# Robotic lawn mower with lidar

**Who and why**
- For a consumer garden brand that has it made under contract and sells it to households.
- Owners want a mown lawn without laying a boundary wire or pushing a machine.
- Middle-priced: cost counts in every part, but it must last for years outdoors.
- Volume: 30,000 a year.

**Mowing**
- Lawns up to 1,000 m², mown within a 12-hour day.
- Cut at least 180 mm wide; height adjustable from 25 to 50 mm without tools, in steps of 10 mm or less.
- At least 0.4 m/s on level lawn; slopes up to 35 %.
- Passes over roots and small stones without jamming.
- Sees all round, and recognises toys and other small things ahead, also at dusk.

**Energy**
- 18 V system, mean draw 43 W, 2.08 h of mowing per charge.
- Docks by itself. The charging station supplies 21 V at 3 A; its contacts will be made to suit the mower.

**Size and handling**
- At most 720 x 470 x 310 mm and 14 kg.
- One person can carry it with one hand.
- The owner can change blades and battery with hand tools.

**Environment**
- Stays outdoors all season and is hosed clean: IP46.
- Goes home when it rains.

**Safety**
- To IEC 60335-2-107.
- A stop control on top, easy to find and to strike.
- Lifting it stops the blades. They are at rest within 2 s.
- It notices contact, from ahead or from the side, before it pushes with more than 40 N.

**Open**
- Layout, materials, processes and suppliers.

The designer's answer:

**What the lawn asks**

I work with 12.2 kg, or 120 N. x runs across, y from the nose to the tail, z up from the lawn.

- Slope: 35 % pulls back with 120 × 0.33 = 40 N. Turf adds about a tenth of the weight, so the mower needs 52 N.
- Worst wheel load: the whole 120 N on one drive wheel.
- Area: 0.45 m/s in 150 mm lanes for 2.08 h mows 505 m². Two runs and one charge cover 1,000 m² in about 6 h; turns and the way home may take a third run, about 10 h in all.

**1. Two driven wheels behind, two casters in front**

Two wheels at different speeds drive and steer without a steering gear. Driving all four would add two gearmotors of 0.66 kg, which brings the mower to 13.5 kg before their larger wheels. The wheelbase is 311 mm.

- Each wheel has a 100 mm radius and needs 52 × 0.1 / 2 = 2.6 N m on the slope. The gearmotor gives 3 N m rated and 6 peak, and 43 rpm makes 0.45 m/s.
- Its 12 mm shaft carries the wheel 37 mm outside the mounting face: 120 × 37 = 4.4 N m, or 26 MPa, about a tenth of mild steel's yield.
- A sintered steel hexagon, 22 mm across flats, spreads the torque from the shaft's flat into the plastic rim.

**2. Sprung arms keep both drive wheels on the ground**

Four rigid wheels would leave one drive wheel light over every hollow. Each gearmotor therefore sits in a trailing arm under a coil strut of 3 N/mm. The strut gives 5.5 mm out and 12 mm in, about 5 and 11 mm at the wheel. Both arms swing on one 10 mm stainless shaft. With 120 N on one wheel, 94.5 mm outside the shaft's support, its stress stays under 120 MPa even if the strut's help is ignored; 303 stainless yields at 190 or more.

**3. The cut lies between the axles**

A 20 mm bump under the casters lifts the disc there by only 20 × 190 / 311 = 12 mm. Ahead of the casters it would rise by more than the bump.

One 170 mm disc carries six swinging blades, which cut a 200 mm circle. At 3,000 rpm about 20 N holds each blade out, and it folds back when it meets a stone. A rigid bar would pass the blow to the motor. The motor gives 60 W, or 0.19 N m, and 0.45 N m peak.

**4. A deck that can always rise**

A motor on a lifting screw would set the height, but could not give way over a root. The motor cup instead hangs on two parallel 90 mm links and rests on a helical cam. The cam sets 20 to 60 mm in 5 mm clicks, and the deck can float up to 68 mm. The detent holds with 10 N × 25 mm = 0.25 N m. A rubber bellows seals the moving cup to the chassis.

The guard's wall ends 6 mm below the blades. In front, grass enters through a comb with gaps under 10 mm.

**5. One dry box inside a wet body**

Sealing the outer skin would mean sealing dome, hatch, lamps and wheel arches. I seal a tub and its cover instead, with one silicone cord and 20 screws, hang the battery below in a tray with its own gasket, and let water run through the rest. Nine sealed sockets take the outside leads. A membrane vent evens out the pressure. Wheel motors have their own shaft seals and rubber caps.

**6. Looking over its own back**

The lidar dome sits behind the nose and leans 12° forward. With an upright dome, the plane of its base would pass 24 mm below the top of the stop bar. Tilted, that plane passes about 39 mm above it. A camera and two lamps in the nose cover small things ahead.

**7. Touch, lift and stop**

- The skirt hangs on four rubber posts, 6 N/mm together. Magnets leave their Hall switches after 4.5 mm, at 27 N.
- Each caster stem drops 6 mm when the nose is lifted, and takes a magnet with it.
- The red bar opens two normally closed switches after 1.2 mm. Either one clears a latch that shorts the motor windings. Only the START key sets it again.

**8. Energy**

18 V × 6 Ah = 108 Wh, and 108 / 43 = 2.5 h. Half the cells would give half of that. Lidar, camera, computer, radio and display take about 18 W, which leaves 25 W for driving and cutting. Peaks add up to 17.1 A, under the 20 A fuse and the pack's 25 A.

**Making 30,000 a year**

- Injection moulding pays for nearly all plastics. It asks for even walls, draft and rounded roots.
- ASA, 3.2 mm thick, for most of the sunlit skin; PC for top panel, hatch and lenses.
- PP-GF30 for tub, cover, rims, cup and guard; PA6-GF30 for arms, forks, links and disc; acetal for cam and knob.
- EPDM for tyres, bellows and bump rubbers.
- Die-cast aluminium for the ribbed battery tray, which faces the stones.
- Brackets are stamped; pins and shoulder screws cold-headed; shaft, strut bodies and disc hub turned.
- Link bores are reamed in line, so that the disc stays level.

**Bought**

Motors, lidar, camera, computer, radio, display, battery, switches, sockets, 608 bearings, plain bushes, rubber posts, O-rings and screws.

**Leads**

Inside, the leads of lidar and camera plug into the computer, the others into the main board. The blade motor's lead has slack for the deck's travel. Each wheel motor's lead hangs in a loop under the chassis, so that it bends instead of pulling.

**Order of assembly**

1. Fit sockets, pivot shaft and cam to the tub.
2. Hang the deck on its links; clamp the bellows.
3. Screw in the boards and plug them; lay the seal; close the cover; fit the knob.
4. Add arms, struts, casters, battery, rear housing, charging tongue, lidar and hatch.
5. Build the shell aside with lamps, camera and side panels; set it on; add stop bar and top panel.
6. Hang the skirt; fit guard and wheels; fit the disc with its blades last.

**Service**

Each blade has one screw. The battery comes out below, behind four. The top panel comes off once its four hooks are bent inward, and shows the six shell screws.

**Check against the brief**

- Size: met, 637.5 x 421.6 x 274.3 mm. Mass: met, 12.2 kg.
- 1,000 m² in a day: met by calculation, 6 to 10 h.
- Cut: met, 200 mm wide, 20 to 60 mm high, 5 mm steps.
- Speed: met, 0.45 m/s.
- 35 % slope: torque met, 2.6 of 3 N m; grip on wet grass to be tested.
- Roots and stones: the deck can rise at every setting, but by only 8 mm at the highest; to be tested.
- All-round sight, small things and dusk: to be tested. Behind, the lidar's tilted base plane is already 0.45 m up at 1 m from the dome. How far below it the lidar sees is to be asked of its maker; if too little, the tail needs a sensor of its own.
- 18 V: met. 2.08 h: met by calculation, 2.5 h with a new pack and a mean draw of 43 W, which is to be tested on grass. That keeps a sixth in reserve for age and cold, as the mower must last for years; cells of 2.5 Ah instead of 3 Ah would give 2.09 h and keep none. The larger cells cost more, and a full charge takes at least 6 / 3 = 2 h instead of 1.7 h, though a run of 2.08 h still needs only 5 Ah back. At 108 Wh the pack passes the 100 Wh up to which lithium-ion packs ship under eased rules.
- Docking at 21 V, 3 A: provided for; to be tested with the station. Five cells fill at 5 × 4.2 = 21 V, so the drop of the charging diode leaves them short of full; a MOSFET must replace it.
- One-handed carrying: a recess under the tail takes the hand. If it pulls straight up with all 120 N, near y = 600, the shell tips about its middle screws and loads the last pair with 120 × 280 / 203 = 165 N, 83 N each; their lugs are to be tested.
- Blades and battery with hand tools: met.
- IP46 and years outdoors: to be tested.
- Rain: two electrodes behind the dome; to be tested.
- Stop control: provided. Lift sensing: missed at the tail, sure only at the nose. If only the tail is lifted, the casters stay loaded, and the inertial sensor on the main board must notice the tilt; to be tested. The hand lifts the tail first, and a 35 % slope tilts the mower by 19° anyway, so tilt alone may come too late. Hall switches at the drive arms must stop the blades when both arms droop while the wheel motors hardly pull. Droop alone won't do: one arm droops in any hollow, and both do on a steep climb, where a wheel's thrust swings its arm down with 26 N × 90 mm = 2.3 N m, more than the 22 N × 74 mm = 1.6 N m that the strut carries on the level. Room for the switches is to be found; that rough ground doesn't trip them is to be tested. The 2 s stop and the standard's probes under the guard are to be tested.
- Contact: 27 N by calculation, against 40, for what meets the skirt. A branch that passes over the skirt meets the shell, and what comes from the side behind the skirt meets a wheel; neither has a contact switch, so that part is missed. The skirt must reach back round both wheels, and soft switching strips must run round the shell's nose and sides, clear of camera, lamps and dock. The new width, within 470 mm, is to be worked out; that the strips switch below 40 N wherever a branch can strike is to be tested. At full speed the mower carries 1.24 J, and the posts store only 0.68 J in 15 mm. The controller therefore slows to 0.3 m/s before whatever lidar or camera sees ahead, which leaves 0.55 J. For what they miss, the brakes would have to take 0.56 J in the 10.5 mm left after the switches open, or 53 N at once, which grass may not hold. The skirt therefore needs 21 mm of travel instead of 15, which stores 1.32 J, and posts that shear so far, with more room in the tub's towers and ahead of the wheels.
- IEC 60335-2-107: not shown while lifting and contact are open; the whole mower is to be tested to it once they are mended.
- Volume: met by the chosen processes. 30,000 a year is 120 on each of 250 days, which leaves each mould 4 minutes a mower in one shift; a shot with such walls takes about one. Cost: not costed; quotes for moulds and bought parts are needed before release.

I haven't yet drawn the changes for lifting, contact and charging into the model that follows. They hold up its release.

design.py (build123d, millimetres) builds the pieces and their assembly, and ends with product, the parts list, where each made piece names the folder of its shop programs. Part 1 of 4:

FILE: design.py
"""Robotic lawn mower with lidar. x: across (+x is its left), y: from the nose to the tail, z: up from the lawn."""
import functools
import math

from build123d import *


# Outlines are lists of corners (u, v) or (u, v, radius); of a symmetric one, the +x half is listed.
DRAFT = math.tan(math.radians(1.2))
RIB_DRAFT = math.tan(math.radians(0.6))
CAST_DRAFT = math.tan(math.radians(1.6))
SHUT_OFF = math.tan(math.radians(3))  # where a mould's halves close on each other
SKIN = 3.2  # wall of the outer mouldings
TRIM = 2.2  # wall of small trim
GAP = 0.3  # at seams
VESTIGE = 0.6  # room beside an edge for what is left of its gate
LAND = 0.8  # what a bevel leaves of a wall
ROOT = 0.8  # the radius at the roots of ribs and bosses, and in grooves
SMALL_PILOT, SMALL_CLEAR, SMALL_BOSS = 2.3, 3.3, 6.4  # for 2.9 thread-forming screws
BIG_PILOT, BIG_CLEAR, BIG_BOSS = 3.1, 4.5, 8.4  # for 3.9 thread-forming screws

# ---- Top shell. Rows: y, height on the centre line, hood crease (x, z), shoulder's edge (x, z), shoulder's bulge
CROWN = [(10, 164, 73, 161, 118, 147, 0.5), (55, 183.5, 83, 180, 134, 163, 1), (100, 200.5, 92, 196, 148, 175, 1.5), (155, 218.5, 100, 213, 163, 182, 3),
         (210, 232, 106, 226.5, 173, 190, 4), (265, 242, 106, 237, 171, 202, 4.5), (325, 248.5, 102, 244, 164, 212, 4), (390, 252, 96, 248, 157, 221, 3.5),
         (455, 254.5, 88, 251.5, 149, 229.5, 3), (520, 255.5, 80, 253.5, 139, 239, 2.5), (570, 253.5, 73, 251.5, 131, 240, 2), (615, 242, 66, 239, 124, 228, 2)]
FLANK_X, FLANK_Y, FLANK_Z, FLANK_R, FLANK_LEAN = 182, 170, 120, 2000, 0.12  # the flank is a cone, widest at FLANK_Y
FLANK = [(FLANK_X, 0), (FLANK_X, 354, FLANK_R), (136, 601, 54), (0, 620, 450)]  # plan at FLANK_Z
NOSE = {100: [(0, 22, 500), (108, 37, 42), (165, 108, 190), (224, 262)],  # plans of the nose, by height
        114: [(0, 24, 500), (105, 39, 42), (160, 112, 190), (217, 262)],
        215: [(0, 26, 500), (87, 34, 42), (138, 112, 190), (175, 262)]}
SEAM = [(0, 165), (45, 165.5, 60), (110, 174, 200), (240, 190), (272, 163), (282, 175, 30), (424, 204.5, 900), (550, 234, 200), (640, 244)]  # the shell's lower edge
PANEL = [(0, 155, 200), (26, 156, 6), (38, 146, 5), (66, 152, 30), (98, 212, 70), (98, 335, 500), (78, 528, 20), (0, 535, 300)]
VALLEY = [(0, 150), (101, 200, 30), (98, 335, 500), (78, 528, 20), (0, 535, 300)]  # the rim falls to the panel over its rear half
VALLEY_AT, VALLEY_SLOPE, VALLEY_FLARE = (0, 0, 216), 3.7, 3.4
SHELL_LUGS = [(75, 182, 203), (90, 320, 224), (62, 523, 229)]  # x, y, underside; the last holds the tail, which the mower is carried by
CATCHES = [(98, 275, 216), (81, 500, 231)]  # where the panel's hooks hold: x, y, z
PANEL_LEGS = [(48, 172, 205), (78, 262, 207), (74, 416, 222)]
CHEEK_TABS = [(72, 50, 162.5), (158, 205, 181)]  # screws under the shell: x, y, seat
SIDE_TABS = [(134, 290, 211), (134, 385, 214)]
FASCIA_TAB = (34, 58, 164.5)
TAIL_SCREWS = [(118, 522, 229), (62, 574, 234)]
TAB = 2.5

# ---- Cheeks, lamps and side panels
CHEEK = [(0, 103), (156, 103, 10), (175, 121), (247, 126.5, 2), (272, 163), (272, 200), (0, 200)]
MOUTH = [(0, 90), (118, 90), (118, 102), (94.4, 104, 12), (55, 170), (0, 170)]  # between the cheeks
LAMP_AT, LAMP_WAY = (128, 92, 160), (0.82, -0.57, 0)
LAMP = [(-55, 1.7, 0.6), (-50, -4.1, 1), (31, -0.9, 10), (51, -2.6, 1), (72, 12.4, 0.6)]
LAMP_BEVEL_AT, LAMP_BEVEL_WAY, LAMP_SURROUND = (160, 145, 163), (0.94, -0.3, 0.17), 1.3
LAMP_BEVEL = ([(-36, -3.5), (-2, -11.5), (37, 12), (-20, 4)], [(-30, -2.6), (-10, -4.6), (8, 8), (-20, 3)])
LAMP_BOARD, LAMP_SCREWS, LAMP_SEAT, LAMP_HEIGHT, LAMP_LEDGE, LAMP_TRAY = (58, 10), 35, -14, 0.8, 2.8, 7
SIDE_PANEL = [(169, 112), (368, 120, 16), (415, 202), (353, 189), (332, 151.5, 10), (262.2, 148), (247.4, 126.1), (175.3, 120.6)]
SIDE_PANEL_SUNK, SIDE_BEVEL, GROOVE_PITCH = 1.2, 6, 2.6
SIDE_SCREWS = [(275, 134), (352, 136), (379, 180)]
SIDE_LINER = [(236, 107), (393, 107, 2), (395, 84, 4), (410, 84, 4), (416, 107, 2), (430, 107, 8), (440, 140, 10), (408, 214), (270, 214, 4), (236, 170, 10)]
SIDE_LINER_X = 146

# ---- Fascia, camera and top fittings
FASCIA_Y, FASCIA_R, FASCIA_BACK = 35.5, 340, 42
FASCIA = [(0, 124), (29, 124, 3), (39, 104), (98, 104), (61.5, 164.5), (0, 164.5)]
DOCK_FUNNEL, FUNNEL_END = [(0, 123.3), (23, 123.3, 3), (27, 104)], 56  # the pocket's walls close in toward the tongue
BEZEL = [(0, 126.5), (41, 126.5, 9), (57.5, 164.3), (0, 164.3)]
BEZEL_Y, TRIM_IN, TRIM_WIDE = 31.5, 2.2, 3
WINDOW = [(0, 140), (23, 140, 4), (33, 163), (0, 163)]
CAMERA_Z, CAMERA_SCREW = 153, (36, 149)
PANEL_CROWN = [(135, 217, 203), (210, 235.5, 225), (300, 248, 234.5), (400, 252.5, 240.5), (480, 253.5, 243), (545, 252.5, 243)]  # y, z on the centre line, z at x = 100
HATCH = [(0, 305, 250), (64, 311, 28), (63, 523, 11), (0, 527, 250)]  # the opening, for hatch and stop bar
HATCH_REST, SMALL_MAGNET = (55, 476, 240), (5, 3)
HATCH_END, HINGE_Y, HINGE_Z, HINGE_X, HATCH_OPEN = 486, 340, 239.5, 49.5, 86
STOP = [(0, 488.5), (62, 488.5, 3), (62, 521, 9), (0, 525, 250)]
STOP_TOP, STOP_ARCH, STOP_BEVEL, STOP_FOOT, STOP_POST, STOP_TRAVEL = 262, 330, 252, 239, (40, 505), 4
STOP_POST_D, STOP_POST_END, STOP_SEAT, STOP_EAR = 8, 227, 251, 2
LIDAR_AT, LIDAR_TILT, DOME_R, COLLAR_R, RING_R = (0, 211.5, 238.4), 12, 33, 45, 37
LIDAR_FOOT, LIDAR_SCREWS, COLLAR_RING, COLLAR_RING_Z = 28, 20, (64, 2), -7.5
LOBE_AT, LOBE_TILT = (0, 150, 212.6), 10.5
RAIN_Y, RAIN_Z, RAIN_X = 290, 243.5, 6

# ---- Tail liner, rear housing, skirt
TAIL = {190: [(0, 450), (147, 450), (123, 559, 35), (0, 574, 350)], 246: [(0, 450), (148, 450), (123, 588, 42), (0, 605, 350)]}
TAIL_SIDE = [(476, 240), (504, 193), (640, 230), (640, 260), (476, 260)]
REAR = {48: [(0, 512), (150, 512), (150, 592, 8), (98, 632, 8), (0, 638.2, 600)],
        167: [(0, 514), (146.5, 514), (146.5, 590, 8), (96, 629, 8), (0, 635.2, 600)],
        218: [(0, 515), (124, 515), (120, 558, 8), (84, 573, 8), (0, 577, 600)]}
REAR_ARCH, ARCH_BEVEL = [(0, 30), (140, 30), (140, 44), (113, 49.5, 18), (86, 96, 10), (0, 96)], 7
HAND = [(0, 566), (61, 566, 14), (66, 660), (0, 660)]
HAND_Z = 170
LABEL, SIGN_Z, SIGNS, LABEL_DEEP = (-73, 73, 136, 159, 1), (115, 133.5), 8, 0.6  # the label's recess, and the row of fields under it
REAR_SCREWS = [(88, 553, 186), (38, 584, 163.5)]
SKIRT = {76.5: [(0, -2.4, 480), (98, 7, 85), (172, 87, 280), (210.2, 175, 150), (210.2, 379)],
         101.7: [(0, 30, 480), (106, 41, 45), (159, 99, 200), (189, 168, 150), (189.2, 376.5)]}
SKIRT_FOOT, SKIRT_BAND, SKIRT_TOP, SKIRT_END, SKIRT_LIP = 53, 67.5, 101.7, 378, 9  # under the band's crease the outside leans in
SKIRT_CHIN = [(-20, 64.5), (70, 62.5, 100), (112, 60, 30), (138, 53, 30), (400, 53), (400, 30), (-20, 30)]
SKIRT_NOTCH, NOTCH_FLOOR = [(0, 14), (31, 14, 6), (41, 36, 6), (41, 62, 4), (0, 62)], 76
PLATE = [(210, 77), (240, 120, 12), (352, 121.5, 14), (SKIRT_END, 82), (SKIRT_END, 77)]
PLATE_LEAN, PLATE_IN = 0.24, 190

# ---- Drive wheels
AXLE_Y, WHEEL_R, TRACK = 495, 100, 368
TYRE_W, TREAD_R, RIM_R, STUD_PAIRS = 49, 89, 83, 13
STUD_FOOT, STUD_TIP = 12.4, 3
COVER_R, WHEEL_RING, DISH_R, DISH, SPOKE, SPOKE_TIP = 81, 79.5, (53, 68), 7, 26, 9
WEB, COVER_WALL, HUB_FLATS, HUB_LENGTH, HOOK_R, HOOKS = 3, 2.8, 22, 20, 73, 4
RIM_EDGE, BEAD_R, PILOT_R = TYRE_W / 2 - 6, 77, 76.7  # the tyre's bead lies between the rim's edge and the wheel cover, round the cover's pilot
WHEEL_SHAFT, WHEEL_FLAT = 12, 10.5

# ---- Suspension
STRUT_X, STRUT_TOP, STRUT_FOOT = 131.15, (444.5, 210), (488, 135)
STRUT_EYE, STRUT_TUBE, STRUT_SEAT, STRUT_ROD, STRUT_BOLT = 13, 20, 30, 10, 7
STRUT_LENGTH = math.dist(STRUT_TOP, STRUT_FOOT)
STRUT_DROOP, STRUT_BUMP, BUMP_RUBBER = 5.5, 12, 12  # its travel out and in from ride height, and the rubber's length
STRUT_STROKE = STRUT_DROOP + STRUT_BUMP
STRUT_SEAT_AT, STRUT_TUBE_END, STRUT_PIN_AT, STRUT_LAND = 11.5, 55, 30.5, 4  # from the eye
PIN_SPOT, PIN_SPOT_AT = 4, 7  # the spot face of the stop pin's hole, and its distance from the axis
SPIGOT_R, SPIGOT = 11.8, 1.6  # centres the coil on each seat
COIL_WIRE, COIL_FREE, COIL_TURNS = 2.6, 71, 7.5  # 3 N/mm; the mower's weight closes it to ride height
PIVOT, PIVOT_D = (428, 90), 10
ARM_BUSH = (PIVOT_D, 12, 10, 18)  # bore, outside, length, flange
ARM_X, ARM_WEB, ARM_FACE, CAN_END, CAN_R, EAR_X = (90.9, 146), 113, 150, 52, 25, 123.5
GEAR_MOTOR_D, GEAR_MOTOR_LENGTH, GEAR_MOTOR_PCD, LEAD_COLLAR = 42, 88, 35, (15, 12)
STRAP_X, STRAP_SPAN, STRAP_W, STRAP_T = 84, 26, 11, 2
BRACKET_T, BRACKET_W, BRACKET_HEEL, BRACKET_SCREWS, STRUT_WASHER = 4, 45, 52, (86, 12), 1

# ---- Casters
CASTER_AT, CASTER_TRAIL, CASTER_R, CASTER_W = (124, 160), 24, 38, 52
CASTER_PIN, CASTER_GRIP, FORK_CROWN, FORK_TOP, CASTER_DROP, CASTER_SCREWS = 8, 59.6, 79, 97, 6, 36
CASTER_BUSH, STEM_SEAT = (CASTER_PIN, 10, 7.5, 15), 7.91
CASTER_BEARING, CASTER_SPACER = (CASTER_PIN, 22, 7), (8.1, 12, 1.5)  # size 608, and the ring between it and the fork
SLEEVE_TOP = FORK_CROWN + CASTER_GRIP - CASTER_DROP - 1
TOWER_TOP = 149

# ---- Chassis
WALL, FLOOR_Z, RIM_Z, LID_Z, DECK_Z, CONSOLE_Z = 3, 102, 150, 163, 207, 222
TUB = [(0, 80), (66, 80, 15), (143, 150, 14), (143, 188, 14), (125, 212, 20), (125, 388, 20), (100, 412, 20), (100, 612, 16), (0, 612)]
GROOVE_W, GROOVE_DEEP, FLANGE, SEAL_W, SEAL_H = 4.8, 3.1, 6.8, 3, 4
COVER_SCREWS = [(48, 68.6), (84, 81), (154.4, 170), (136.4, 232), (136.4, 305), (136.4, 374), (111.4, 432), (111.4, 528), (111.4, 588), (40, 623.4)]
COVER_PEG, COVER_PEG_D = (136.4, 340), 5
TUNNEL_Y, TUNNEL_Z, KEEL = (460, 525), 140.5, 24
PLUG_POCKET, PLUG_POCKET_Z = (-46, 46, 538, 568, 6), 129  # over the battery, for its plug and the slack of its lead
DOME = [(0, 112), (60, 112, 15), (104, 152, 15), (104, 388, 15), (94, 400, 15), (94, 535, 14), (0, 535)]
DOME_SIDE = [(90, 172.3), (253, DECK_Z, 20), (344, DECK_Z, 1.5), (348, CONSOLE_Z, 5), (560, CONSOLE_Z), (560, 120), (90, 120)]
# What is set in the chassis' walls: its thread (M12 x 1, M16 x 1.5 or M20 x 1.5) and its places on the outer face. The sockets mate by a thread 4 smaller: M8, M12 or M16.
TUB_FITTINGS = {"Motor socket": (16, [(36, 514, TUNNEL_Z), (-36, 514, TUNNEL_Z)]), "Battery socket": (20, [(-30, 553, PLUG_POCKET_Z)])}
COVER_FITTINGS = {"Small socket": (12, [(72, 288, DECK_Z), (-72, 288, DECK_Z), (-48, 290, DECK_Z), (0, 97, LID_Z)]),  # lamps, rain electrodes, charging contacts
                  "Lidar socket": (16, [(50, 267, DECK_Z)]), "Camera socket": (16, [(-50, 267, DECK_Z)]),
                  "Stop switch": (12, [(17, STOP_POST[1], CONSOLE_Z), (-17, STOP_POST[1], CONSOLE_Z)]), "Main switch": (20, [(46, 392, CONSOLE_Z)])}
FITTING_FLAT, FITTING_FLANGE, FITTING_TAIL, SOCKET_TOP, COUPLING_TOP = 0.8, 2, 11, 9, 13
PLUNGER_PLAY, ROCKER_THROW = 0.2, 20
VENT_AT = (0, 572)
TRAY_Y, TRAY_X, TRAY_Z, BAY_X, TRAY_RIBS, TRAY_RIB_PITCH = (528.4, 607.6), 106, 60, 53.7, 24, 9
TRAY_SCREWS, GASKET_W, GASKET_T, BATTERY = [(72, 545), (72, 591)], 5, 3, (98.6, 70.4, 37)
TONGUE_Y, TONGUE_X, TONGUE_TOP, TONGUE_SCREW, TONGUE_LEAD = (34, 78), 14, 120, (9, 93), 72
CONTACT_SCREW, CONTACT_SEAT, CONTACT = (7, 55), 104, (24, 15, 0.5)
# The skirt hangs on four rubber posts, 6 N/mm in all, and gives every way until their feet meet the tub's towers.
BUMPER_POSTS, POST_D, POST_LENGTH, POST_PLATE, POST_FOOT = [(55, 112), (70, 377)], 15, 30, 1.5, 105
BUMPER_AFT, BUMPER_AHEAD, BUMPER_SIDE, BUMPER_MAGNET, LUG_TOP = 15, 6, 8, (108, 248), 101
TIE, TIE_T, TIE_SCREW = [(0, 364), (95, 364, 20), (125, 350, 20), (186, 350, 4), (186, 375, 4), (130, 375, 20), (98, 390, 20), (0, 390)], 4, (178, 363)
LIDAR_BRACKET_W, LIDAR_BRACKET_T, LIDAR_FEET = 70, 2, [(26, 165, 200), (26, 272, 218.5)]
CONSOLE_AT, CONSOLE, CONSOLE_HOLES = (0, 447), (96, 54, 5), (42, 21)

# ---- Boards
BOARD_T = 1.6
MAIN_AT, MAIN_BOARD, MAIN_HOLES = (0, 462, 156), (168, 96), [(64, -42), (64, 6), (64, 42)]
MAIN_PLUGS = {"left motor": (40, 24), "blade motor": (0, 25), "right motor": (-40, 24), "battery": (76, 15), "switch": (76, -27), "thermistor": (76, 36), "charger": (44, -25),
              "computer": (46, -42), "left lift": (25, -42), "left bumper": (15, -42), "right bumper": (5, -42), "right lift": (-5, -42), "radio": (-28, -42), "display": (-46, -42),
              "rain": (-78, -38), "right lamp": (-78, -26), "left lamp": (-78, -14), "right stop": (-78, 24), "left stop": (-78, 37)}
# The Hall switches close by 35 mT and open by 16. Their magnets, south pole up, give 70 and 13 (caster up and dropped), and 60 and under 16 (bumper at rest and 4.5 off it, any way).
HALL_BOARD, HALL_HOLE, HALL_PEG, HALL_PLUG = (-20, 7, -8, 8), 15, (3.5, -4.5), (-3.5, 3.5)
HALL_LEAD = (-5.5, 0, BOARD_T + 2.2)  # from the side-entry socket to where the lead leaves its plug
HALL_WALL, HALL_STAND = 2, 1.5  # the wall between switch and magnet, and the board's height over it
MODULE_AT, MODULE, MODULE_HOLES = (91, 305, 116), (50, 90), (20, 40)

# ---- Cutter, drawn at 45 cutting height
CUT_Y, CUT_R, CUT_Z, CUT_RANGE, FLOAT = 305, 100, 45, (20, 60), 8
BLADE, BLADES, BLADE_EYE, BLADE_HOLE, BLADE_BEVEL = (35, 18, 0.6), 6, 9, 6.3, 20
BLADE_PIVOT = round(math.sqrt(CUT_R ** 2 - (BLADE[1] / 2) ** 2) - BLADE[0] + BLADE_EYE, 1)
DISC_R, DISC_Z, DISC_SCREWS, HUB_R, HUB_TOP = 85, 47, 12, 17, 55.5
GUARD_R, GUARD_Z, GUARD_FOOT, GUARD_MOUTH, COMB_PITCH = 108, 58, 39, 50, 12  # its wall ends 6 under the blades
PROW, PROW_TIP, STERN = [(0, -146), (46, -146, 8), (58, -114), (73, -95), (98, -74, 12), (108, -20), (0, -20)], 68.5, [(0, 60), (84, 60), (58, 116, 10), (44, 130, 6), (0, 130)]
GUARD_SCREWS = [(27.5, 0), (-27.5, 0), (0, -27.5)]
CUP_R, CUP_Z, CUP_FLOOR, BLADE_MOTOR, BLADE_MOTOR_PCD, BLADE_SHAFT = 34, (60.5, 179), 72.5, (57, 52), 44, 8
BLADE_JOURNAL, MOTOR_RING, MOTOR_RING_DEEP = 10, (50, 1.5), 1.15  # the shaft behind its shoulder; the O-ring under the motor, and its groove
WELL_R, WELL_Z, NECK_R, CUP_NOTCH = 51, 110, 44, 152
CUFF_LIP, CUFF_SEAT = 1.4, 64  # the bellows' lip lies under a shoulder of the cup, so that the guard can't push the cuff up
LINK, LINK_W, LINK_Y, LINK_Z, LINK_PIN, LINK_CHEEK, CUP_LUG = 90, 40, 172, (147, 173), 5, 2.5, 4
LINK_SCREWS, RELIEF_AT, RELIEF_D = [(0, 149), (0, 187)], 38, 18
CAM_Y, CAM_R, CAM_FOOT, CAM_TOP, CAM_LEAD, FOLLOWER_Z = 380, 25, 114, 205.5, 7.2, 150  # the lead is in degrees a millimetre
KNOB_R, KNOB_Z, KNOB_STEM, DETENT_R, DETENTS = 27, (226, 240), 18, 25.3, 10
KNOB_RIB, KNOB_STOP_R, DETENT_BALL, NOTCH, DETENT_POCKET = 3, 17, 6, 2.7, 16.5
KNOB_RANGE = [(CUT_Z - height) * CAM_LEAD for height in reversed(CUT_RANGE)]


# ======== Outlines and plain bodies ========

def whole(half):
    """The whole of a symmetric outline."""
    return [*half, *((-p[0], *p[1:]) for p in reversed(half) if p[0])]


def both(places):
    """Each place on the left and on the right."""
    return [(side * p[0], *p[1:]) for p in places for side in (1, -1)]


def oblong(u0, u1, v0, v1, radius=0):
    return [(u0, v0, radius), (u1, v0, radius), (u1, v1, radius), (u0, v1, radius)]


def bends(points):
    """Each corner with its radius, the way in, the way out and the angle that it turns by."""
    for a, b, c in zip(points[-1:] + points[:-1], points, points[1:] + points[:1]):
        way_in, way_out = Vector(b[0] - a[0], b[1] - a[1]).normalized(), Vector(c[0] - b[0], c[1] - b[1]).normalized()
        yield Vector(*b[:2]), b[2] if len(b) > 2 else 0, way_in, way_out, math.atan2(way_in.cross(way_out).Z, way_in.dot(way_out))


def grown(points, by):
    """The outline moved outward."""
    hand = math.copysign(1, sum(bend[4] for bend in bends(points)))
    out = []
    for at, radius, way_in, way_out, turn in bends(points):
        at += Vector(way_in.Y + way_out.Y, -way_in.X - way_out.X) * (hand * by / (1 + math.cos(turn)))
        out.append((at.X, at.Y, radius and max(radius + by * hand * math.copysign(1, turn), 0.3)))
    return out


def outline(points):
    """The closed wire through the corners, rounded where they have a radius."""
    stops, edges = [], []
    for at, radius, way_in, way_out, turn in bends(points):
        if abs(turn) > 1e-6:
            reach = radius * math.tan(abs(turn) / 2)
            stops.append((at - way_in * reach, way_in, at + way_out * reach))
    for (start, way, end), following in zip(stops, stops[1:] + stops[:1]):
        if (end - start).length > 1e-6:
            edges.append(Edge.make_tangent_arc(start, way, end))
        edges.append(Edge.make_line(end, following[0]))
    return Wire(edges)


def lofted(plans, on=Plane.XY):
    """A ruled solid through outlines, given by height."""
    return Solid.make_loft([on.offset(height) * outline(points) for height, points in plans.items()], ruled=True)


def slab(points, start, end, taper=0.0, on=Plane.XY):
    """The outline at start, carried to end and drawn in by taper a millimetre."""
    if not taper:
        return Solid.extrude(on.offset(start) * Face(outline(points)), on.z_dir * (end - start))
    return lofted({start: points, end: grown(points, -taper * abs(end - start))}, on)


def across(points, start=-300, end=300, taper=0.0):
    """A side outline (y, z), carried along x."""
    return slab(points, start, end, taper, Plane.YZ)


def along(points, start, end, taper=0.0):
    """A front outline (x, z), carried along y."""
    return slab(points, -start, -end, taper, Plane.XZ)


def turned(profile, at=(0, 0, 0), way=(0, 0, 1)):
    """A profile (radius, height) turned about an axis."""
    return Plane(at, z_dir=way).location * Solid.revolve(Plane.XZ * Face(outline(profile)), 360, Axis.Z)


def peg(x, y, d, start, end, taper=DRAFT, on=Plane.XY):
    """A round peg or hole, d across at start; it narrows toward end, or widens if taper is negative."""
    base = Plane(on.from_local_coords((x, y, start)), x_dir=on.x_dir, z_dir=on.z_dir * math.copysign(1, end - start))
    length = abs(end - start)
    return Solid.make_cone(d / 2, d / 2 - taper * length, length, base) if taper else Solid.make_cylinder(d / 2, length, base)


def boss(x, y, seat, root, big=False, on=Plane.XY):
    """A boss for a thread-forming screw, from its seat to its root."""
    outer, pilot = (BIG_BOSS, BIG_PILOT) if big else (SMALL_BOSS, SMALL_PILOT)
    return peg(x, y, outer, seat, root, -RIB_DRAFT, on) - peg(x, y, pilot, seat, root, RIB_DRAFT, on)


def blind_boss(x, y, seat, face, way, big=False, wall=3.0):
    """A boss in a sealed wall and its blind hole. The screw goes in at seat, along z (way 1 or -1); face is the side of the wall that it meets first."""
    outer, pilot, depth = (BIG_BOSS, BIG_PILOT, 12.6) if big else (SMALL_BOSS, SMALL_PILOT, 9)
    floor = seat + way * max(depth, (face - seat) * way)
    middle = face + way * wall / 2
    body = peg(x, y, outer, seat, middle, -RIB_DRAFT) if (face - seat) * way > 0 else peg(x, y, outer, face + way * 0.5, middle, 0)
    if (floor - face) * way + 2 > wall:
        body += peg(x, y, outer, floor + way * 2.2, middle, -RIB_DRAFT)
    return body, peg(x, y, pilot, seat, floor, RIB_DRAFT)


def ring(inner, outer, start, end, taper=0.0, at=(0, 0, 0), way=(0, 0, 1)):
    """A ring between two radii; both walls draw in from start to end."""
    lean = taper * abs(end - start)
    return turned([(inner, start), (outer, start), (outer - lean, end), (inner + lean, end)], at, way)


def revolved(profile):
    with BuildPart() as part:
        with BuildSketch(Plane.XZ):
            Polygon(*profile, align=None)
        revolve()
    return part.part


def fin(u0, u1, v0, v1, start, end):
    """A drafted rib, thickest at start."""
    return slab(oblong(u0, u1, v0, v1), start, end, RIB_DRAFT)


def d_shape(d, across_flat, start, end, taper=0.0):
    """A shaft or bore along z with a flat on its +x side."""
    return peg(0, 0, d, start, end, taper) & slab(oblong(-d, across_flat - d / 2, -d, d), start, end, taper)


def screw_tab(at, way, length):
    """A level tab under a boss at 'at'; it runs along 'way' to its wall."""
    side = Plane(at, x_dir=Vector(0, 0, 1).cross(Vector(way)), z_dir=way)
    tab = lofted({u: grown(oblong(-4.8, 4.8, -TAB, 0), RIB_DRAFT * u) for u in (-5, length)}, side)
    return tab - peg(at[0], at[1], SMALL_CLEAR, at[2] - 5, at[2] + 1, 0)


def creases(body, hollow=True, where=None, bend=50):
    """The inside edges of a body, or its outside ones, that turn by more than bend; where picks them by their middle."""
    sides, found = {}, []
    for face in body.faces():
        for edge in face.edges():
            sides.setdefault(edge, []).append((face, edge))
    for (face, edge), *others in sides.values():
        at = edge @ 0.5
        if others and (not where or where(at)):
            near, far = face.normal_at(at), others[0][0].normal_at(at)
            if near.get_angle(far) > bend and (near.cross(far).dot(edge % 0.5) < 0) == hollow:
                found.append(edge)
    return found


def blended(body, radius, hollow=True, where=None, bend=50):
    """The body with these edges rounded."""
    return body.solid().fillet(radius, creases(body, hollow, where, bend))


def boss_roots(body, least=20, most=30):
    """The inside edges that run all round a boss, by their length; low pads are left out."""
    flanks = {edge for face in body.faces().filter_by(GeomType.CONE) if face.area > 2 * least for edge in face.edges()}
    return [edge for edge in creases(body) if edge in flanks and edge.is_closed and least < edge.length < most]


def over(height):
    return lambda at: at.Z > height + 0.01


def level(*heights):
    return lambda at: any(abs(at.Z - height) < 0.01 for height in heights)


# ======== The bodies that the skin is cut from; "sunk" is the depth under the outer face ========

def slope_at(rows, k, column):
    a, b = rows[max(k - 1, 0)], rows[min(k + 1, len(rows) - 1)]
    return (b[column] - a[column]) / (b[0] - a[0])


@functools.cache
def crown(sunk=0.0):
    """Hood and shoulders."""
    sections = []
    for k, (y, top, x1, z1, x2, z2, bulge) in enumerate(CROWN):
        chord = Vector(x2 - x1, 0, z2 - z1)
        crease, edge = Vector(x1, y, z1), Vector(x2, y, z2)
        pull = (crease + edge) / 2 + Vector(-chord.Z, 0, chord.X).normalized() * 2 * bulge
        for_slope = lambda way: Vector(0, 0, sunk * math.hypot(1, slope_at(CROWN, k, 1), way.Z / way.X))
        crease, pull, edge = crease - for_slope(pull - crease), pull - for_slope(chord), edge - for_slope(edge - pull)
        past = 1.25  # the shoulder runs on past the flank
        shoulder = [crease, crease + (pull - crease) * past, crease * (1 - past) ** 2 + pull * 2 * past * (1 - past) + edge * past ** 2]
        other = [Vector(-p.X, y, p.Z) for p in shoulder]
        feet = [Vector(p.X, y, 120 - sunk) for p in (shoulder[2], other[2])]
        hood = Edge.make_bezier(other[0], Vector(0, y, 2 * (top - for_slope(Vector(1, 0, 0)).Z) - crease.Z), crease)
        sections.append(Wire([hood, Edge.make_bezier(*shoulder), Edge.make_line(shoulder[2], feet[0]), Edge.make_line(*feet),
                              Edge.make_line(feet[1], other[2]), Edge.make_bezier(*reversed(other))]))
    return Solid.make_loft(sections)


@functools.cache
def waist(sunk=0.0):
    """Nose, flanks and tail, as upright walls."""
    flanks = lofted({z: grown(whole(FLANK), -sunk - FLANK_LEAN * (z - FLANK_Z)) for z in (95 - sunk, 280 + sunk)})
    room = slab(oblong(-260, 260, -20, NOSE[100][-1][1] - 10), 80, 290)
    nose = lofted({z + (z > 200) * sunk - (z < 110) * sunk / 9: grown(whole(plan), -sunk) for z, plan in NOSE.items()})
    return (flanks - (room - nose - slab(oblong(-260, 260, -20, 300), 212 + sunk / 9, 300))).solid()


def valley(sunk=0.0):
    floor = Plane(VALLEY_AT).rotated((VALLEY_SLOPE, 0, 0)).offset(-sunk * 1.04)
    return lofted({-1: grown(whole(VALLEY), -VALLEY_FLARE), 24: grown(whole(VALLEY), 24 * VALLEY_FLARE)}, floor)


@functools.cache
def hull(sunk=0.0):
    return ((crown(sunk) & waist(sunk)) - valley(sunk)).solid()


def under_seam(raised=0.0):
    return across([*((y, z + raised, *r) for y, z, *r in SEAM), (640, 60), (0, 60)])


def panel_opening(by=0.0):
    return slab(grown(whole(PANEL), by - 0.45), 190, 275, -RIB_DRAFT)


@functools.cache
def panel_crown(sunk=0.0):
    """The face that top panel and hatch share."""
    sections = []
    for y, top, side in PANEL_CROWN:
        edge, middle = 110, top - sunk
        z = middle - (top - side) * (edge / 100) ** 2
        corners = [Vector(edge, y, z), Vector(edge, y, 180 - sunk), Vector(-edge, y, 180 - sunk), Vector(-edge, y, z)]
        sections.append(Wire([Edge.make_bezier(corners[3], Vector(0, y, 2 * middle - z), corners[0]), *(Edge.make_line(a, b) for a, b in zip(corners, corners[1:]))]))
    return Solid.make_loft(sections)


def flank_cone(profile):
    """A piece of the left flank's cone, from a profile (depth under the flank, z)."""
    axis = Axis((FLANK_X - FLANK_R, FLANK_Y, 0), (0, 0, 1))
    face = Plane.XZ.offset(-FLANK_Y) * Face(outline([(FLANK_X - FLANK_LEAN * (z - FLANK_Z) - sunk, z) for sunk, z in profile]))
    return Solid.revolve(face.rotate(axis, -1), 9, axis)


def flank_layer(start, end):
    return flank_cone([(start, 95), (start, 230), (end, 230), (end, 95)])


def flank_x(y, z):
    return FLANK_X - FLANK_LEAN * (z - FLANK_Z) - (y - FLANK_Y) ** 2 / (2 * FLANK_R)


LAMP_PLANE = Plane(LAMP_AT, x_dir=(-LAMP_WAY[1], LAMP_WAY[0], 0), z_dir=LAMP_WAY)
LIDAR_PLANE = Plane(LIDAR_AT).rotated((LIDAR_TILT, 0, 0))


# ======== Skin ========

def hanger(x, y, z):
    """The room of a lug or catch that hangs from the rim of the panel's opening."""
    side = math.copysign(1, x)
    within, ahead, aft = (12, 7, 22) if y == SHELL_LUGS[-1][1] else (6, 9, 9)  # the last lug hangs from the whole corner
    return slab(oblong(x - side * within, x + side * 22, y - ahead, y + aft, 2), z, 262, -0.06) & panel_opening(2.6)


def make_top_shell():
    bosses = [boss(x, y, z, 262) for x, y, z in both([*CHEEK_TABS, *SIDE_TABS, FASCIA_TAB, *TAIL_SCREWS])]
    hangers = [hanger(*at) for at in both(SHELL_LUGS + CATCHES)]
    front, rear = 45, 565  # between these, the crease of the shoulders is rounded inside
    sides = slab(oblong(-260, 260, front, rear), 0, 300)
    with BuildPart() as shell:
        add(hull())
        add([hull(SKIN) - sides, blended(crown(SKIN) & waist(SKIN) & sides, SKIN / 2, False, lambda at: at.Z > 160 and front + 0.1 < at.Y < rear - 0.1, 25) - valley(SKIN), under_seam()], mode=Mode.SUBTRACT)
        add([body & hull(SKIN / 2) for body in bosses + hangers])
        add(panel_opening() - [slab(oblong(x - 24, x + 24, y - 14, y + 14), z - 1, z + TAB) for x, y, z in both(SHELL_LUGS)], mode=Mode.SUBTRACT)
        add([peg(x, y, BIG_CLEAR, z - 1, z + TAB + 1, 0) for x, y, z in both(SHELL_LUGS)], mode=Mode.SUBTRACT)
    return shell.part


def lamp_bevel():
    face = Plane(LAMP_BEVEL_AT, x_dir=Vector(0, 0, 1).cross(Vector(LAMP_BEVEL_WAY)), z_dir=LAMP_BEVEL_WAY)
    return lofted({2: LAMP_BEVEL[0], -3.2: LAMP_BEVEL[1]}, face)


def cheek_blank():
    """What the left cheek's edges leave of its wall."""
    return (across(CHEEK, 30, 220) & under_seam(-GAP)) - along(whole(MOUTH), -10, 90)


@functools.cache
def make_left_cheek():
    with BuildPart() as cheek:
        add(waist() - waist(SKIN))
        add(cheek_blank(), mode=Mode.INTERSECT)
        add([slab(LAMP, -25, 20, on=LAMP_PLANE), slab(grown(LAMP, LAMP_SURROUND), -25, 20, on=LAMP_PLANE) - waist(0.8), lamp_bevel() - waist(SKIN - LAND)], mode=Mode.SUBTRACT)
        add([screw_tab(at, LAMP_WAY, 30) & waist(SKIN / 2) for at in CHEEK_TABS])
    return cheek.part


def make_right_cheek():
    return mirror(make_left_cheek(), Plane.YZ)


@functools.cache
def make_left_lens():
    back = SKIN + 2
    rim = [(-58, -7, 1), (56, -7, 2), (79, 14.6, 1), (-58, 4, 1)]
    with BuildPart() as lens:
        add((waist(SKIN + 0.05) - waist(back)) & slab(rim, -30, 20, on=LAMP_PLANE))
        add((waist(1.2) - waist(back - 1)) & slab(grown(LAMP, -0.15), -30, 20, on=LAMP_PLANE))
        add([boss(u, 0, LAMP_SEAT, 10, on=LAMP_PLANE) & waist(back - 1) for u in (-LAMP_SCREWS, LAMP_SCREWS)])
    return lens.part


def make_right_lens():
    return mirror(make_left_lens(), Plane.YZ)


def lamp_outline(by=0.0):
    length, height = LAMP_BOARD
    return grown(oblong(-length / 2, length / 2, LAMP_HEIGHT - height / 2, LAMP_HEIGHT + height / 2), by)


def make_lamp_tray():
    """Clear. Its face lies on z = 0, on the lens' posts; the board shuts it on a ledge, and resin is poured behind."""
    with BuildPart() as tray:
        add(slab(lamp_outline(1.5), 0, -LAMP_TRAY, RIB_DRAFT))
        add(slab(oblong(-LAMP_SCREWS - 4, LAMP_SCREWS + 4, -3.5, 3.5, 3), 0, -2))
        add([slab(lamp_outline(-0.7), -1.2, -LAMP_TRAY), slab(lamp_outline(0.1), -LAMP_LEDGE, -LAMP_TRAY, -RIB_DRAFT)], mode=Mode.SUBTRACT)
        with GridLocations(2 * LAMP_SCREWS, 0, 2, 1):
            Hole(SMALL_CLEAR / 2)
    return tray.part


def side_panel_bevel():
    """The lower and the rear edge turn inward; the bevel follows the flank's curve, and ends on a land."""
    corners, cuts = [Vector(0, y, z) for y, z, *_ in SIDE_PANEL[:3]], []
    slope = (SKIN - LAND - 0.2) / SIDE_BEVEL
    for a, b in zip(corners, corners[1:]):
        inward = Vector(1, 0, 0).cross(b - a).normalized()
        sunk = lambda at, depth: Vector(flank_x(at.Y, at.Z) - SIDE_PANEL_SUNK - depth, at.Y, at.Z)
        section = [(-1, slope * (SIDE_BEVEL + 1)), (SIDE_BEVEL + 3, -3 * slope), (-1, -3)]  # in from the edge, and under the face
        start, middle, end = (a + (b - a) * k for k in (-0.12, 0.5, 1.12))
        path = Wire([Edge.make_three_point_arc(sunk(start, 0), sunk(middle, 0), sunk(end, 0))])
        cuts.append(Solid.sweep(Face(Wire.make_polygon([sunk(start + inward * u, depth) for u, depth in section])), path))
    return cuts


@functools.cache
def make_left_side_panel():
    face, back = SIDE_PANEL_SUNK, SIDE_PANEL_SUNK + SKIN
    grooves = [flank_cone([(0, z - 0.8), (0, z + 0.8), (face + 0.35, z + 0.3), (face + 0.35, z - 0.3)]) for z in (123 + GROOVE_PITCH * k for k in range(30))]
    field = across([(249, 122), (364, 126, 10), (405, 197.5), (357, 188), (335, 147.5, 10), (260, 144)], 100, 200)
    with BuildPart() as panel:
        add(flank_layer(face, back) & across(SIDE_PANEL, 100, 200) & under_seam(-GAP))
        add([*side_panel_bevel(), Compound(grooves) & field], mode=Mode.SUBTRACT)
        add([boss(y, z, SIDE_LINER_X + side_stand(y, z), 190, on=Plane.YZ) & flank_layer(back - 1, 60) for y, z in SIDE_SCREWS])
    return panel.part


def make_right_side_panel():
    return mirror(make_left_side_panel(), Plane.YZ)


def side_stand(y, z):
    """How far the liner's cup stands out to meet the panel's boss."""
    return max(round(flank_x(y, z) - SIDE_LINER_X - 16), 0)


@functools.cache
def make_left_side_liner():
    inside = SIDE_LINER_X - TAB
    scoop = [(252, 146), (332, 150, 11), (363, 205), (365.4, 204), (333.5, 147.4, 13), (252, 143.4)]
    with BuildPart() as liner:
        add(across(SIDE_LINER, inside, SIDE_LINER_X) & hull(SKIN + 2).fuse(slab(oblong(100, 200, 200, 460), 70, 180)))
        add(across(scoop, SIDE_LINER_X - 1, 180, RIB_DRAFT) & flank_layer(SIDE_PANEL_SUNK + 3.5, 60))
        for y, z in SIDE_SCREWS:
            seat = SIDE_LINER_X + side_stand(y, z)
            if seat > SIDE_LINER_X:
                add(peg(y, z, 12, seat, inside + 1, -DRAFT, Plane.YZ))
                add(peg(y, z, 7.6, seat - TAB, inside - 1, -DRAFT, Plane.YZ), mode=Mode.SUBTRACT)
            add(peg(y, z, SMALL_CLEAR, inside - 1, seat + 1, 0, Plane.YZ), mode=Mode.SUBTRACT)
        fillet(creases(liner.part, where=lambda at: abs(at.X - SIDE_LINER_X) < 0.01), ROOT)
        add([screw_tab(at, (1, 0, 0), inside + 1 - at[0]) for at in SIDE_TABS])
        fillet(creases(liner.part, where=lambda at: abs(at.X - inside) < 0.01 and at.Z < SIDE_TABS[0][2] + 9), 0.5)
    return liner.part


def make_right_side_liner():
    return mirror(make_left_side_liner(), Plane.YZ)


def fascia_drum(profile):
    """A piece of the fascia's drum, from a profile (depth behind its face, z)."""
    axis = Axis((0, FASCIA_Y + FASCIA_R, 0), (0, 0, 1))
    return Solid.revolve((Plane.YZ * Face(outline([(FASCIA_Y + depth, z) for depth, z in profile]))).rotate(axis, -25), 50, axis)


def dock_funnel(by=0.0, past=0.0):
    """The pocket's room, or with by its walls; it is open below."""
    plans = {-y: grown(whole([*plan, (plan[-1][0], 90), (0, 90)]), by) for y, plan in ((FASCIA_Y - 1, FASCIA[:3]), (FUNNEL_END + past, DOCK_FUNNEL))}
    return lofted(plans, Plane.XZ)


def make_fascia():
    ribbed = [point for z in (106 + GROOVE_PITCH * k for k in range(22)) for point in ((0, z), (0.6, z + 0.3), (0.6, z + 1), (0, z + 1.3))]
    pocket = (fascia_drum([(1, 70), (SKIN, 70), (SKIN, 140), (1, 140)]) & along(oblong(-50, 50, 70, 135), 20, 80)) + (dock_funnel(TRIM) & fascia_drum([(1, 80), (1, 140), (40, 140), (40, 80)]))
    pocket = blended(pocket, ROOT, where=over(95))
    with BuildPart() as fascia:
        add(fascia_drum([(0, 100), *ribbed, (0, 170), (SKIN, 170), (SKIN, 100)]))
        add(along(whole(FASCIA), 20, 80), mode=Mode.INTERSECT)
        add((pocket - dock_funnel(0, 0.1)) & fascia_drum([(1, FASCIA[2][1]), (1, 140), (40, 140), (40, FASCIA[2][1] + 1)]))
        add([peg(x, z, 10.4, -FASCIA_BACK, -FASCIA_Y - 3.5, -DRAFT, Plane.XZ) for x, z in both([CAMERA_SCREW])])  # seats of the camera
        add([screw_tab(at, (0, -1, 0), FASCIA_TAB[1] - FASCIA_Y - 3.5) for at in both([(*FASCIA_TAB[:2], FASCIA_TAB[2])])])
        add([peg(0, CAMERA_Z, 14.4, -20, -60, 0, Plane.XZ), *(peg(x, z, SMALL_BOSS + 0.6, -20, -60, 0, Plane.XZ) for x, z in both([CAMERA_SCREW]))], mode=Mode.SUBTRACT)
    return fascia.part


def trim_band(play=0.0):
    tall = [*BEZEL[:2], (BEZEL[2][0] + 4.4, BEZEL[2][1] + 10), (0, BEZEL[2][1] + 10)]
    return grown(whole(tall), play - TRIM_IN), grown(whole(tall), -play - TRIM_IN - TRIM_WIDE)


def camera_trim_body(play, start, end):
    outer, inner = trim_band(play)
    return (along(outer, start, end) - along(inner, start - 1, end + 1)) & slab(oblong(-80, 80, 0, 60), 100, BEZEL[2][1] + 10 * play)


def make_camera_bezel():
    back = BEZEL_Y + 12
    with BuildPart() as bezel:
        add(along(whole(BEZEL), back, BEZEL_Y, RIB_DRAFT))
        add([along(grown(whole(BEZEL), -TRIM), back, BEZEL_Y + 3, RIB_DRAFT), fascia_drum([(0, 100), (0, 170), (20, 170), (20, 100)])], mode=Mode.SUBTRACT)
        add([camera_trim_body(0.1, BEZEL_Y - 1, BEZEL_Y + 1), along(whole(WINDOW), BEZEL_Y - 1, BEZEL_Y + 1.4)], mode=Mode.SUBTRACT)
        add([boss(x, z, -FASCIA_BACK, -BEZEL_Y - 2, on=Plane.XZ) for x, z in both([CAMERA_SCREW])])
        add(peg(0, CAMERA_Z, 13.4, -20, -60, 0, Plane.XZ), mode=Mode.SUBTRACT)
    return bezel.part


def make_camera_trim():
    with BuildPart() as trim:
        add(camera_trim_body(0, BEZEL_Y - 0.6, BEZEL_Y + 1))
    return trim.part


LOBE_PLANE = Plane(LOBE_AT).rotated((LOBE_TILT, 0, 0))
LOBE = [(-40, 129.3), *PANEL[3:5], (98, 300), (-40, 300)]

def panel_facets():
    """The bevel round the panel's two front lobes."""
    lobe = [(x, (y - LOBE_AT[1]) / math.cos(math.radians(LOBE_TILT)), *r) for x, y, *r in LOBE]
    bevel = slab([(20, -20), (110, -20), (110, 78), (90, 70), (20, 20)], 0.2, 11, on=LOBE_PLANE) - lofted({0: grown(lobe, 0.4), 12: grown(lobe, -16)}, LOBE_PLANE)
    bevel -= slab([(0, 140), (41, 140), (26, 159), (0, 200)], 200, 260)
    return [bevel, bevel.mirror(Plane.YZ)]


def panel_lips():
    """Under the bevels the edge turns down."""
    lip = slab([(30, -20), (110, -20), (110, 48), (30, 48)], -1, 12, on=LOBE_PLANE) - lofted({205: grown(LOBE, -4), 235: grown(LOBE, -6)})
    lip &= slab(grown(whole(PANEL), -0.6), 190, 275)
    return [lip, lip.mirror(Plane.YZ)]


def panel_edge(x, y):
    """A plan from x to the straight of the opening's left edge at y."""
    (x0, y0, _), (x1, y1, _) = PANEL[4:6] if y < PANEL[5][1] else PANEL[5:7]
    return [(x, y - 30), *((x0 + (v - y0) * (x1 - x0) / (y1 - y0), v) for v in (y - 30, y + 30)), (x, y + 30)]


def panel_hook(x, y, z):
    edge = panel_edge(x - 30, y)
    blade = lofted({z - 4: grown(edge, -1.2), z - 0.8: grown(edge, 0.6), z - 0.05: grown(edge, 0.6)}) + lofted({z - 0.05: grown(edge, -0.3), 260: grown(edge, -0.3 - 0.009 * (260 - z))})
    return (blade - lofted({z - 5: grown(edge, -2.1), 261: grown(edge, -2.1 - 0.02 * (266 - z))})) & slab(oblong(x - 10, x + 10, y - 5, y + 5), z - 5, 262, -RIB_DRAFT)


def make_top_panel():
    hooks = [panel_hook(*catch) for catch in CATCHES]
    legs = [ring(2.8, 4, z, 262, -0.009, (x, y, 0)) for x, y, z in both(PANEL_LEGS)]
    stops = [slab(oblong(x - 1.1, x + 1.1, STOP_POST[1] - 7, STOP_POST[1] + 7), STOP_FOOT + STOP_EAR, 262, -RIB_DRAFT) for x in (66.5, -66.5)]
    with BuildPart() as panel:
        add((panel_crown() - panel_crown(SKIN)) & slab(grown(whole(PANEL), -0.6), 190, 275))
        add([body & panel_crown(SKIN - 0.6) for body in (*hooks, *(hook.mirror(Plane.YZ) for hook in hooks), *legs, *stops, *panel_lips(), peg(0, RAIN_Y, 20, RAIN_Z - TAB, RAIN_Z + 4, -1.3))])
        add([slab(whole(HATCH), 200, 275), peg(0, LIDAR_AT[1] + 1, 2 * COLLAR_R - 8, 200, 275, 0), peg(0, 0, 2 * COLLAR_R + 0.4, -4.45, 5, -0.3, LIDAR_PLANE),
             peg(0, RAIN_Y, 18, RAIN_Z, RAIN_Z + 8, -1.3), *panel_facets()], mode=Mode.SUBTRACT)
        add(slab(oblong(-1, 1, RAIN_Y - 5, RAIN_Y + 5, 0.8), RAIN_Z - 0.5, RAIN_Z + 6, 0.04))  # the fin between the electrodes
        add([peg(x, RAIN_Y, 3.1, RAIN_Z - 5, RAIN_Z + 1, 0) for x in (RAIN_X, -RAIN_X)], mode=Mode.SUBTRACT)
    return panel.part


def magnet_post(x, y, z):
    """A hollow post with a small magnet's seat in its foot."""
    d, height = SMALL_MAGNET
    return peg(x, y, d + 3, z, 270, -0.009) - peg(x, y, d - 1.2, z, 270, RIB_DRAFT) - peg(x, y, d + 0.1, z, z + height, 0)


def make_hatch():
    lug = [(HINGE_Y - 4, HINGE_Z - 4, 3.5), (HINGE_Y + 5, HINGE_Z - 4, 3.5), (HINGE_Y + 24, 256), (HINGE_Y - 7, 256)]
    lugs = [across(lug) & slab(oblong(x - 1.4, x + 1.4, 300, 400), HINGE_Z - 5, 260, -RIB_DRAFT) for x in (HINGE_X - 1.7, 1.7 - HINGE_X)]
    with BuildPart() as hatch:
        add((panel_crown() - panel_crown(SKIN)) & slab(grown(whole(HATCH), -1), 200, 275) & slab(oblong(-80, 80, 290, HATCH_END), 200, 275))
        add([body & panel_crown(1) for body in (*lugs, *(magnet_post(*at) for at in both([HATCH_REST])))])
        add([slab(oblong(-42, 42, HATCH_END - 5, HATCH_END + 9, 4), 200, 275), peg(HINGE_Y, HINGE_Z, 3.2, -70, 70, 0, Plane.YZ)], mode=Mode.SUBTRACT)  # finger notch, hinge bore
    return hatch.part


def stop_arch(sunk=0.0):
    return peg(0, STOP_TOP - STOP_ARCH, 2 * (STOP_ARCH - sunk), -470, -540, 0, Plane.XZ)


def stop_body(sunk=0.0):
    plan = lambda by: [(x, y, max(radius, sunk)) for x, y, radius in grown(whole(STOP), -sunk - by)]
    return lofted({STOP_FOOT - sunk: plan(0), STOP_BEVEL: plan(0.4), 266: plan(6)}) & stop_arch(sunk)


def make_stop_bar():
    cross = lambda x, y, reach, z: [slab(oblong(x - a, x + a, y - b, y + b), z, 270, -RIB_DRAFT) for a, b in ((reach, 0.7), (0.7, reach))]
    with BuildPart() as bar:
        add(stop_body() - blended(stop_body(TRIM), TRIM / 2, False, over(STOP_BEVEL)))
        for x, y in both([STOP_POST]):
            post = ring(STOP_POST_D / 2 - 1.5, STOP_POST_D / 2, STOP_POST_END, 270, -0.009, (x, y, 0))
            add(post.fuse(*(seat - peg(x, y, STOP_POST_D - 1, STOP_SEAT, 270, 0) for seat in cross(x, y, 9, STOP_SEAT))) & stop_arch(1))
            add(slab(oblong(math.copysign(61, x), math.copysign(69, x), y - 8, y + 8), STOP_FOOT, STOP_FOOT + STOP_EAR))  # the ear under the panel
        add([rib & stop_arch(1) for x, y, _ in COVER_FITTINGS["Stop switch"][1] for rib in cross(x, y, 5, STOP_FOOT)])  # these press the switches
    return bar.part


def make_lidar_collar():
    """Its bore squeezes the O-ring in the lidar's groove by a fifth, which holds it at any height of the panel."""
    with BuildPart() as collar:
        with BuildSketch(Plane.XZ):
            add(Face(outline([(DOME_R + 0.6, -10.9), (DOME_R + 1.1, -11.4), (DOME_R + 2.8, -11.4), (DOME_R + 3, -4.4, 1.2), (COLLAR_R, -4.4), (COLLAR_R, -3.4), (RING_R + 1, -0.4), (RING_R + VESTIGE, -0.4),
                              (RING_R + VESTIGE, -1.6, 0.5), (DOME_R + 1.5, -1.6, 0.3), (DOME_R + 1.5, 0.4), (DOME_R + 0.45, 0.4)])))
        revolve()
    return collar.part


def make_lidar_ring():
    with BuildPart() as ring:
        with BuildSketch(Plane.XZ):
            Polygon((DOME_R + 1.6, -1.3), (DOME_R + 1.9, -1.6), (RING_R, -1.6), (RING_R, 0), (DOME_R + 1.6, 0.8), align=None)
        revolve()
    return ring.part


def tail_body(sunk=0.0):
    return lofted({z: grown(whole(plan), -sunk * 1.08) for z, plan in TAIL.items()}) & across(grown(TAIL_SIDE, -sunk))


def tail_gap():
    """Room for the chassis cover."""
    return slab(oblong(-101, 101, 400, 541, 12), 170, 270)


def make_tail_liner():
    with BuildPart() as liner:
        add(tail_body() - blended(tail_body(SKIN), SKIN / 2, False, bend=35))
        add(under_seam(-GAP), mode=Mode.INTERSECT)
        add([peg(x, y, 12.4, z, 190, -DRAFT) & tail_body(1) for x, y, z in both(TAIL_SCREWS)])
        add([tail_gap(), *(peg(x, y, 8, z - TAB, 185, -DRAFT) for x, y, z in both(TAIL_SCREWS))], mode=Mode.SUBTRACT)
        add([peg(x, y, SMALL_CLEAR, z - 4, z + 1, 0) for x, y, z in both(TAIL_SCREWS)], mode=Mode.SUBTRACT)
        fillet(boss_roots(liner.part, most=50), ROOT)
    return liner.part


@functools.cache
def rear_body(sunk=0.0):
    levels = {z - sunk * {48: 1, 167: 0.45, 218: 0.45}[z]: grown(whole(plan), -sunk) for z, plan in REAR.items()}
    deck = across([(440, 20), (700, 20), *((y, 193 + (y - 504) * 37 / 136 - 1 - sunk * 1.04) for y in (700, 440))])
    hand = lofted({HAND_Z - sunk: grown(whole(HAND), sunk - 8), HAND_Z + 5 - sunk / 2: grown(whole(HAND), sunk), 230: grown(whole(HAND), sunk + 13)})
    return ((lofted(levels) & deck) - (hand if sunk else blended(hand, SKIN / 2, False, lambda at: level(HAND_Z + 5)(at) and at.Y < 650, 30))).solid()


def rear_cuts(by=0.0):
    """The arch over the tray, the wheel arches, and room for the chassis cover."""
    wheel_arch = [(490, 30), (600, 30), (596, 47, 10), (560, 60, 20), (531, 75, 10), (528, 160), (490, 166)]
    return [along(grown(whole(REAR_ARCH), by), 560, 660), across(grown(wheel_arch, by)), slab(grown(oblong(-104.5, 104.5, 400, 544, 14), by), 100, 270, SHUT_OFF)]


def arch_bevel(by=0.0, aft=0.0):
    """The bevel round the arch, as a ruled sweep of its section; aft carries its outer edge on behind the housing."""
    edge = [(117, 45), (108, 58), (91, 87.5), (86.5, 93.3), (80, 96), (54, 96), (27, 96), (0, 96)]
    edge = [Vector(x, 0, z) for x, z in (*edge, *((-x, z) for x, z in edge[-2::-1]))]
    face = lambda at: Vector(at.X, max(point.Y for point, _ in rear_body().find_intersection_points(Axis((at.X, 0, max(at.Z, 48.5)), (0, 1, 0)))), at.Z)
    sections = []
    for k, at in enumerate(edge):
        out = Vector(0, -1, 0).cross(edge[min(k + 1, len(edge) - 1)] - edge[max(k - 1, 0)]).normalized() * -1
        low, high = face(at - out), face(at + out * (ARCH_BEVEL + 1))
        behind = [high + (0, aft, 0), low + (0, aft, 0)] if aft else [low + (0, 4, 0)]
        sections.append(Wire.make_polygon([low + (0, -2.4 - by, 0), high + (0, 0.5 - by, 0), *behind]))
    return Solid.make_loft(sections, ruled=True)


def label_fields():
    pitch = (LABEL[1] - LABEL[0] + 1.4) / SIGNS
    fields = [oblong(*LABEL), *(oblong(LABEL[0] + k * pitch, LABEL[0] + (k + 1) * pitch - 1.4, *SIGN_Z, 1) for k in range(SIGNS))]
    return [along(field, 625, 645) - rear_body(LABEL_DEEP) for field in fields]


def make_rear_housing():
    with BuildPart() as housing:
        add(rear_body() - blended(rear_body(SKIN), SKIN / 2, False, over(HAND_Z - 10), 35))
        add([peg(x, y, 14, z, 230, -DRAFT) & rear_body(1) for x, y, z in both(REAR_SCREWS)])
        add([*rear_cuts(), arch_bevel(), *label_fields(), *(peg(x, y, 9.4, z + TAB, 230, -DRAFT) for x, y, z in both(REAR_SCREWS))], mode=Mode.SUBTRACT)
        add([peg(x, y, BIG_CLEAR, z - 1, z + 4, 0) for x, y, z in both(REAR_SCREWS)], mode=Mode.SUBTRACT)
        fillet(boss_roots(housing.part, most=50), ROOT)
    return housing.part


def side_plate(sunk=0.0):
    """The left raised plate; its outer face is stepped into ribs."""
    (crease, plan), top = next(iter(SKIRT.items())), 124
    out = lambda z: plan[-1][0] - 0.3 - PLATE_LEAN * (z - crease) - sunk
    if sunk:
        face = [(out(z) - 0.3, z) for z in (crease - 2, top)]
    else:
        steps = [crease + GROOVE_PITCH * k for k in range(19)]
        face = [(out(crease), crease - 2), *(point for z in steps for point in ((out(z), z + 1.6), (out(z + GROOVE_PITCH) + 0.05, z + 1.9)))]
    root = [(PLATE_IN + sunk - 0.5, SKIRT_TOP - sunk, 1.2 + sunk), (PLATE_IN - 5, SKIRT_TOP - sunk), (PLATE_IN - 5, crease - 2)]
    front = along([*face, (PLATE_IN + sunk, face[-1][1]), *root], 190, 400)
    side = grown(PLATE, -sunk)
    return front & across([(side[0][0] - 7, 67), *side[1:4], (side[4][0] + 0.2, 67)], 170, 220)


@functools.cache
def skirt_body(sunk=0.0):
    (crease, wide), (top, narrow) = ((z, whole(plan)) for z, plan in SKIRT.items())
    body = lofted({SKIRT_FOOT - 3 - sunk: grown(wide, 0.6 - sunk if sunk else -1), SKIRT_BAND: grown(wide, 0.6 - 1.08 * sunk), crease - sunk * 0.45: grown(wide, -sunk), top - sunk: grown(narrow, -sunk * 0.45)})
    plate = side_plate(sunk)
    if sunk == SKIN:
        body = blended(body, SKIN / 2, False, lambda at: level(crease - sunk * 0.45, top - sunk)(at) and at.Y < SKIRT_END - 5, 20)
        plate = blended(plate, ROOT, False, lambda at: over(crease + 8)(at) and at.X > PLATE_IN)
    return body.fuse(plate, plate.mirror(Plane.YZ)).solid()


def skirt_tail(by=0.0):
    """The skirt is open toward the wheels."""
    return [slab(grown(oblong(-206.2, 206.2, SKIRT_END - 14, 420), by), 20, 74 + by, SHUT_OFF), slab(grown(oblong(-187.4, 187.4, SKIRT_END - 5.4, 420), by), 70, 140, SHUT_OFF)]


def skirt_middle():
    return slab(grown(whole([*SKIRT[SKIRT_TOP][:4], (189.2, 420)]), -SKIRT_LIP), 20, 140)


LUG_UNDER = LUG_TOP - SKIN


def skirt_lugs():
    """The left lugs: two that hang on the posts, the rear one on the tie, and a finger with the magnet. With them, what is cut from them."""
    (x, y), (mx, my), d, height = BUMPER_POSTS[0], BUMPER_MAGNET, *SMALL_MAGNET
    rib = lambda a, b: slab(strip(a, b, 2), LUG_UNDER + 0.5, LUG_UNDER - 7, RIB_DRAFT)
    plans = [[(45, 37), (82, 42), (x + 8, y + 8, 7), (45, y + 8, 7)], [(186, my - 42), (186, my + 42), (146, my + 14, 20), (mx - 5.5, my + 5.5, 5), (mx - 5.5, my - 5.5, 5), (146, my - 14, 20)],
             [(BUMPER_POSTS[1][0] - 9, TIE[0][1], 6), *TIE[1:3], (186, TIE[3][1] - 12), TIE[4][:2], *TIE[5:7], (BUMPER_POSTS[1][0] - 9, TIE[-1][1], 6)]]
    lugs = [*(slab(plan, LUG_UNDER, LUG_TOP) for plan in plans), rib((49, 41), (49, y - 6)), rib((79, 44), (x + 9, y - 6)), rib((185, my), (mx + 8, my)),
            *(peg(u, v, 11, LUG_TOP - 1, POST_FOOT, DRAFT) for u, v in BUMPER_POSTS), peg(*TIE_SCREW, BIG_BOSS, LUG_TOP - 1, LUG_UNDER + 10, RIB_DRAFT), peg(mx, my, 9, LUG_UNDER + 0.5, LUG_TOP - height - 2)]
    return lugs, [*(peg(u, v, 4.4, LUG_UNDER - 1, POST_FOOT + 1, 0) for u, v in BUMPER_POSTS), peg(*TIE_SCREW, BIG_PILOT, LUG_UNDER, LUG_UNDER + 11, RIB_DRAFT), peg(mx, my, d + 0.1, LUG_TOP + 1, LUG_TOP - height, 0)]


def skirt_notch(sunk=0.0):
    """The recess that the dock's horn runs into."""
    return blended(slab(grown(whole(SKIRT_NOTCH), sunk), NOTCH_FLOOR - sunk, SKIRT_TOP + 1, -DRAFT), (SKIN + sunk) / 2, False, level(NOTCH_FLOOR - sunk))


def skirt_sill(back, by=0.0):
    """The recess' back wall is lower under the charging tongue."""
    return slab(grown(oblong(-30, 30, 50, back), by), FLOOR_Z - WALL - 2 - by, 110, -SHUT_OFF)


def skirt_notch_cuts():
    return [skirt_notch(), skirt_sill(70), peg(0, 50, 6, NOTCH_FLOOR - 5, NOTCH_FLOOR + 1, 0)]


def make_skirt():
    lugs, hollows = ([*left, *(mirror(body, Plane.YZ) for body in left)] for left in skirt_lugs())
    with BuildPart() as skirt:
        add(skirt_body() - skirt_body(SKIN))
        add([skirt_middle(), across(SKIRT_CHIN), *skirt_tail()], mode=Mode.SUBTRACT)
        add(skirt_notch(SKIN) & skirt_body(1))
        fillet(creases(skirt.part, where=lambda at: abs(at.X) < 46 and 5 < at.Y < 32 and NOTCH_FLOOR < at.Z < SKIRT_TOP - SKIN - 2), 0.5)
        add(lugs)
        add([*hollows, *skirt_notch_cuts()], mode=Mode.SUBTRACT)
    return skirt.part


TIE_HOLES, TIE_BREAK = both([(*BUMPER_POSTS[1], 4.4), (*TIE_SCREW, BIG_CLEAR)]), 0.3
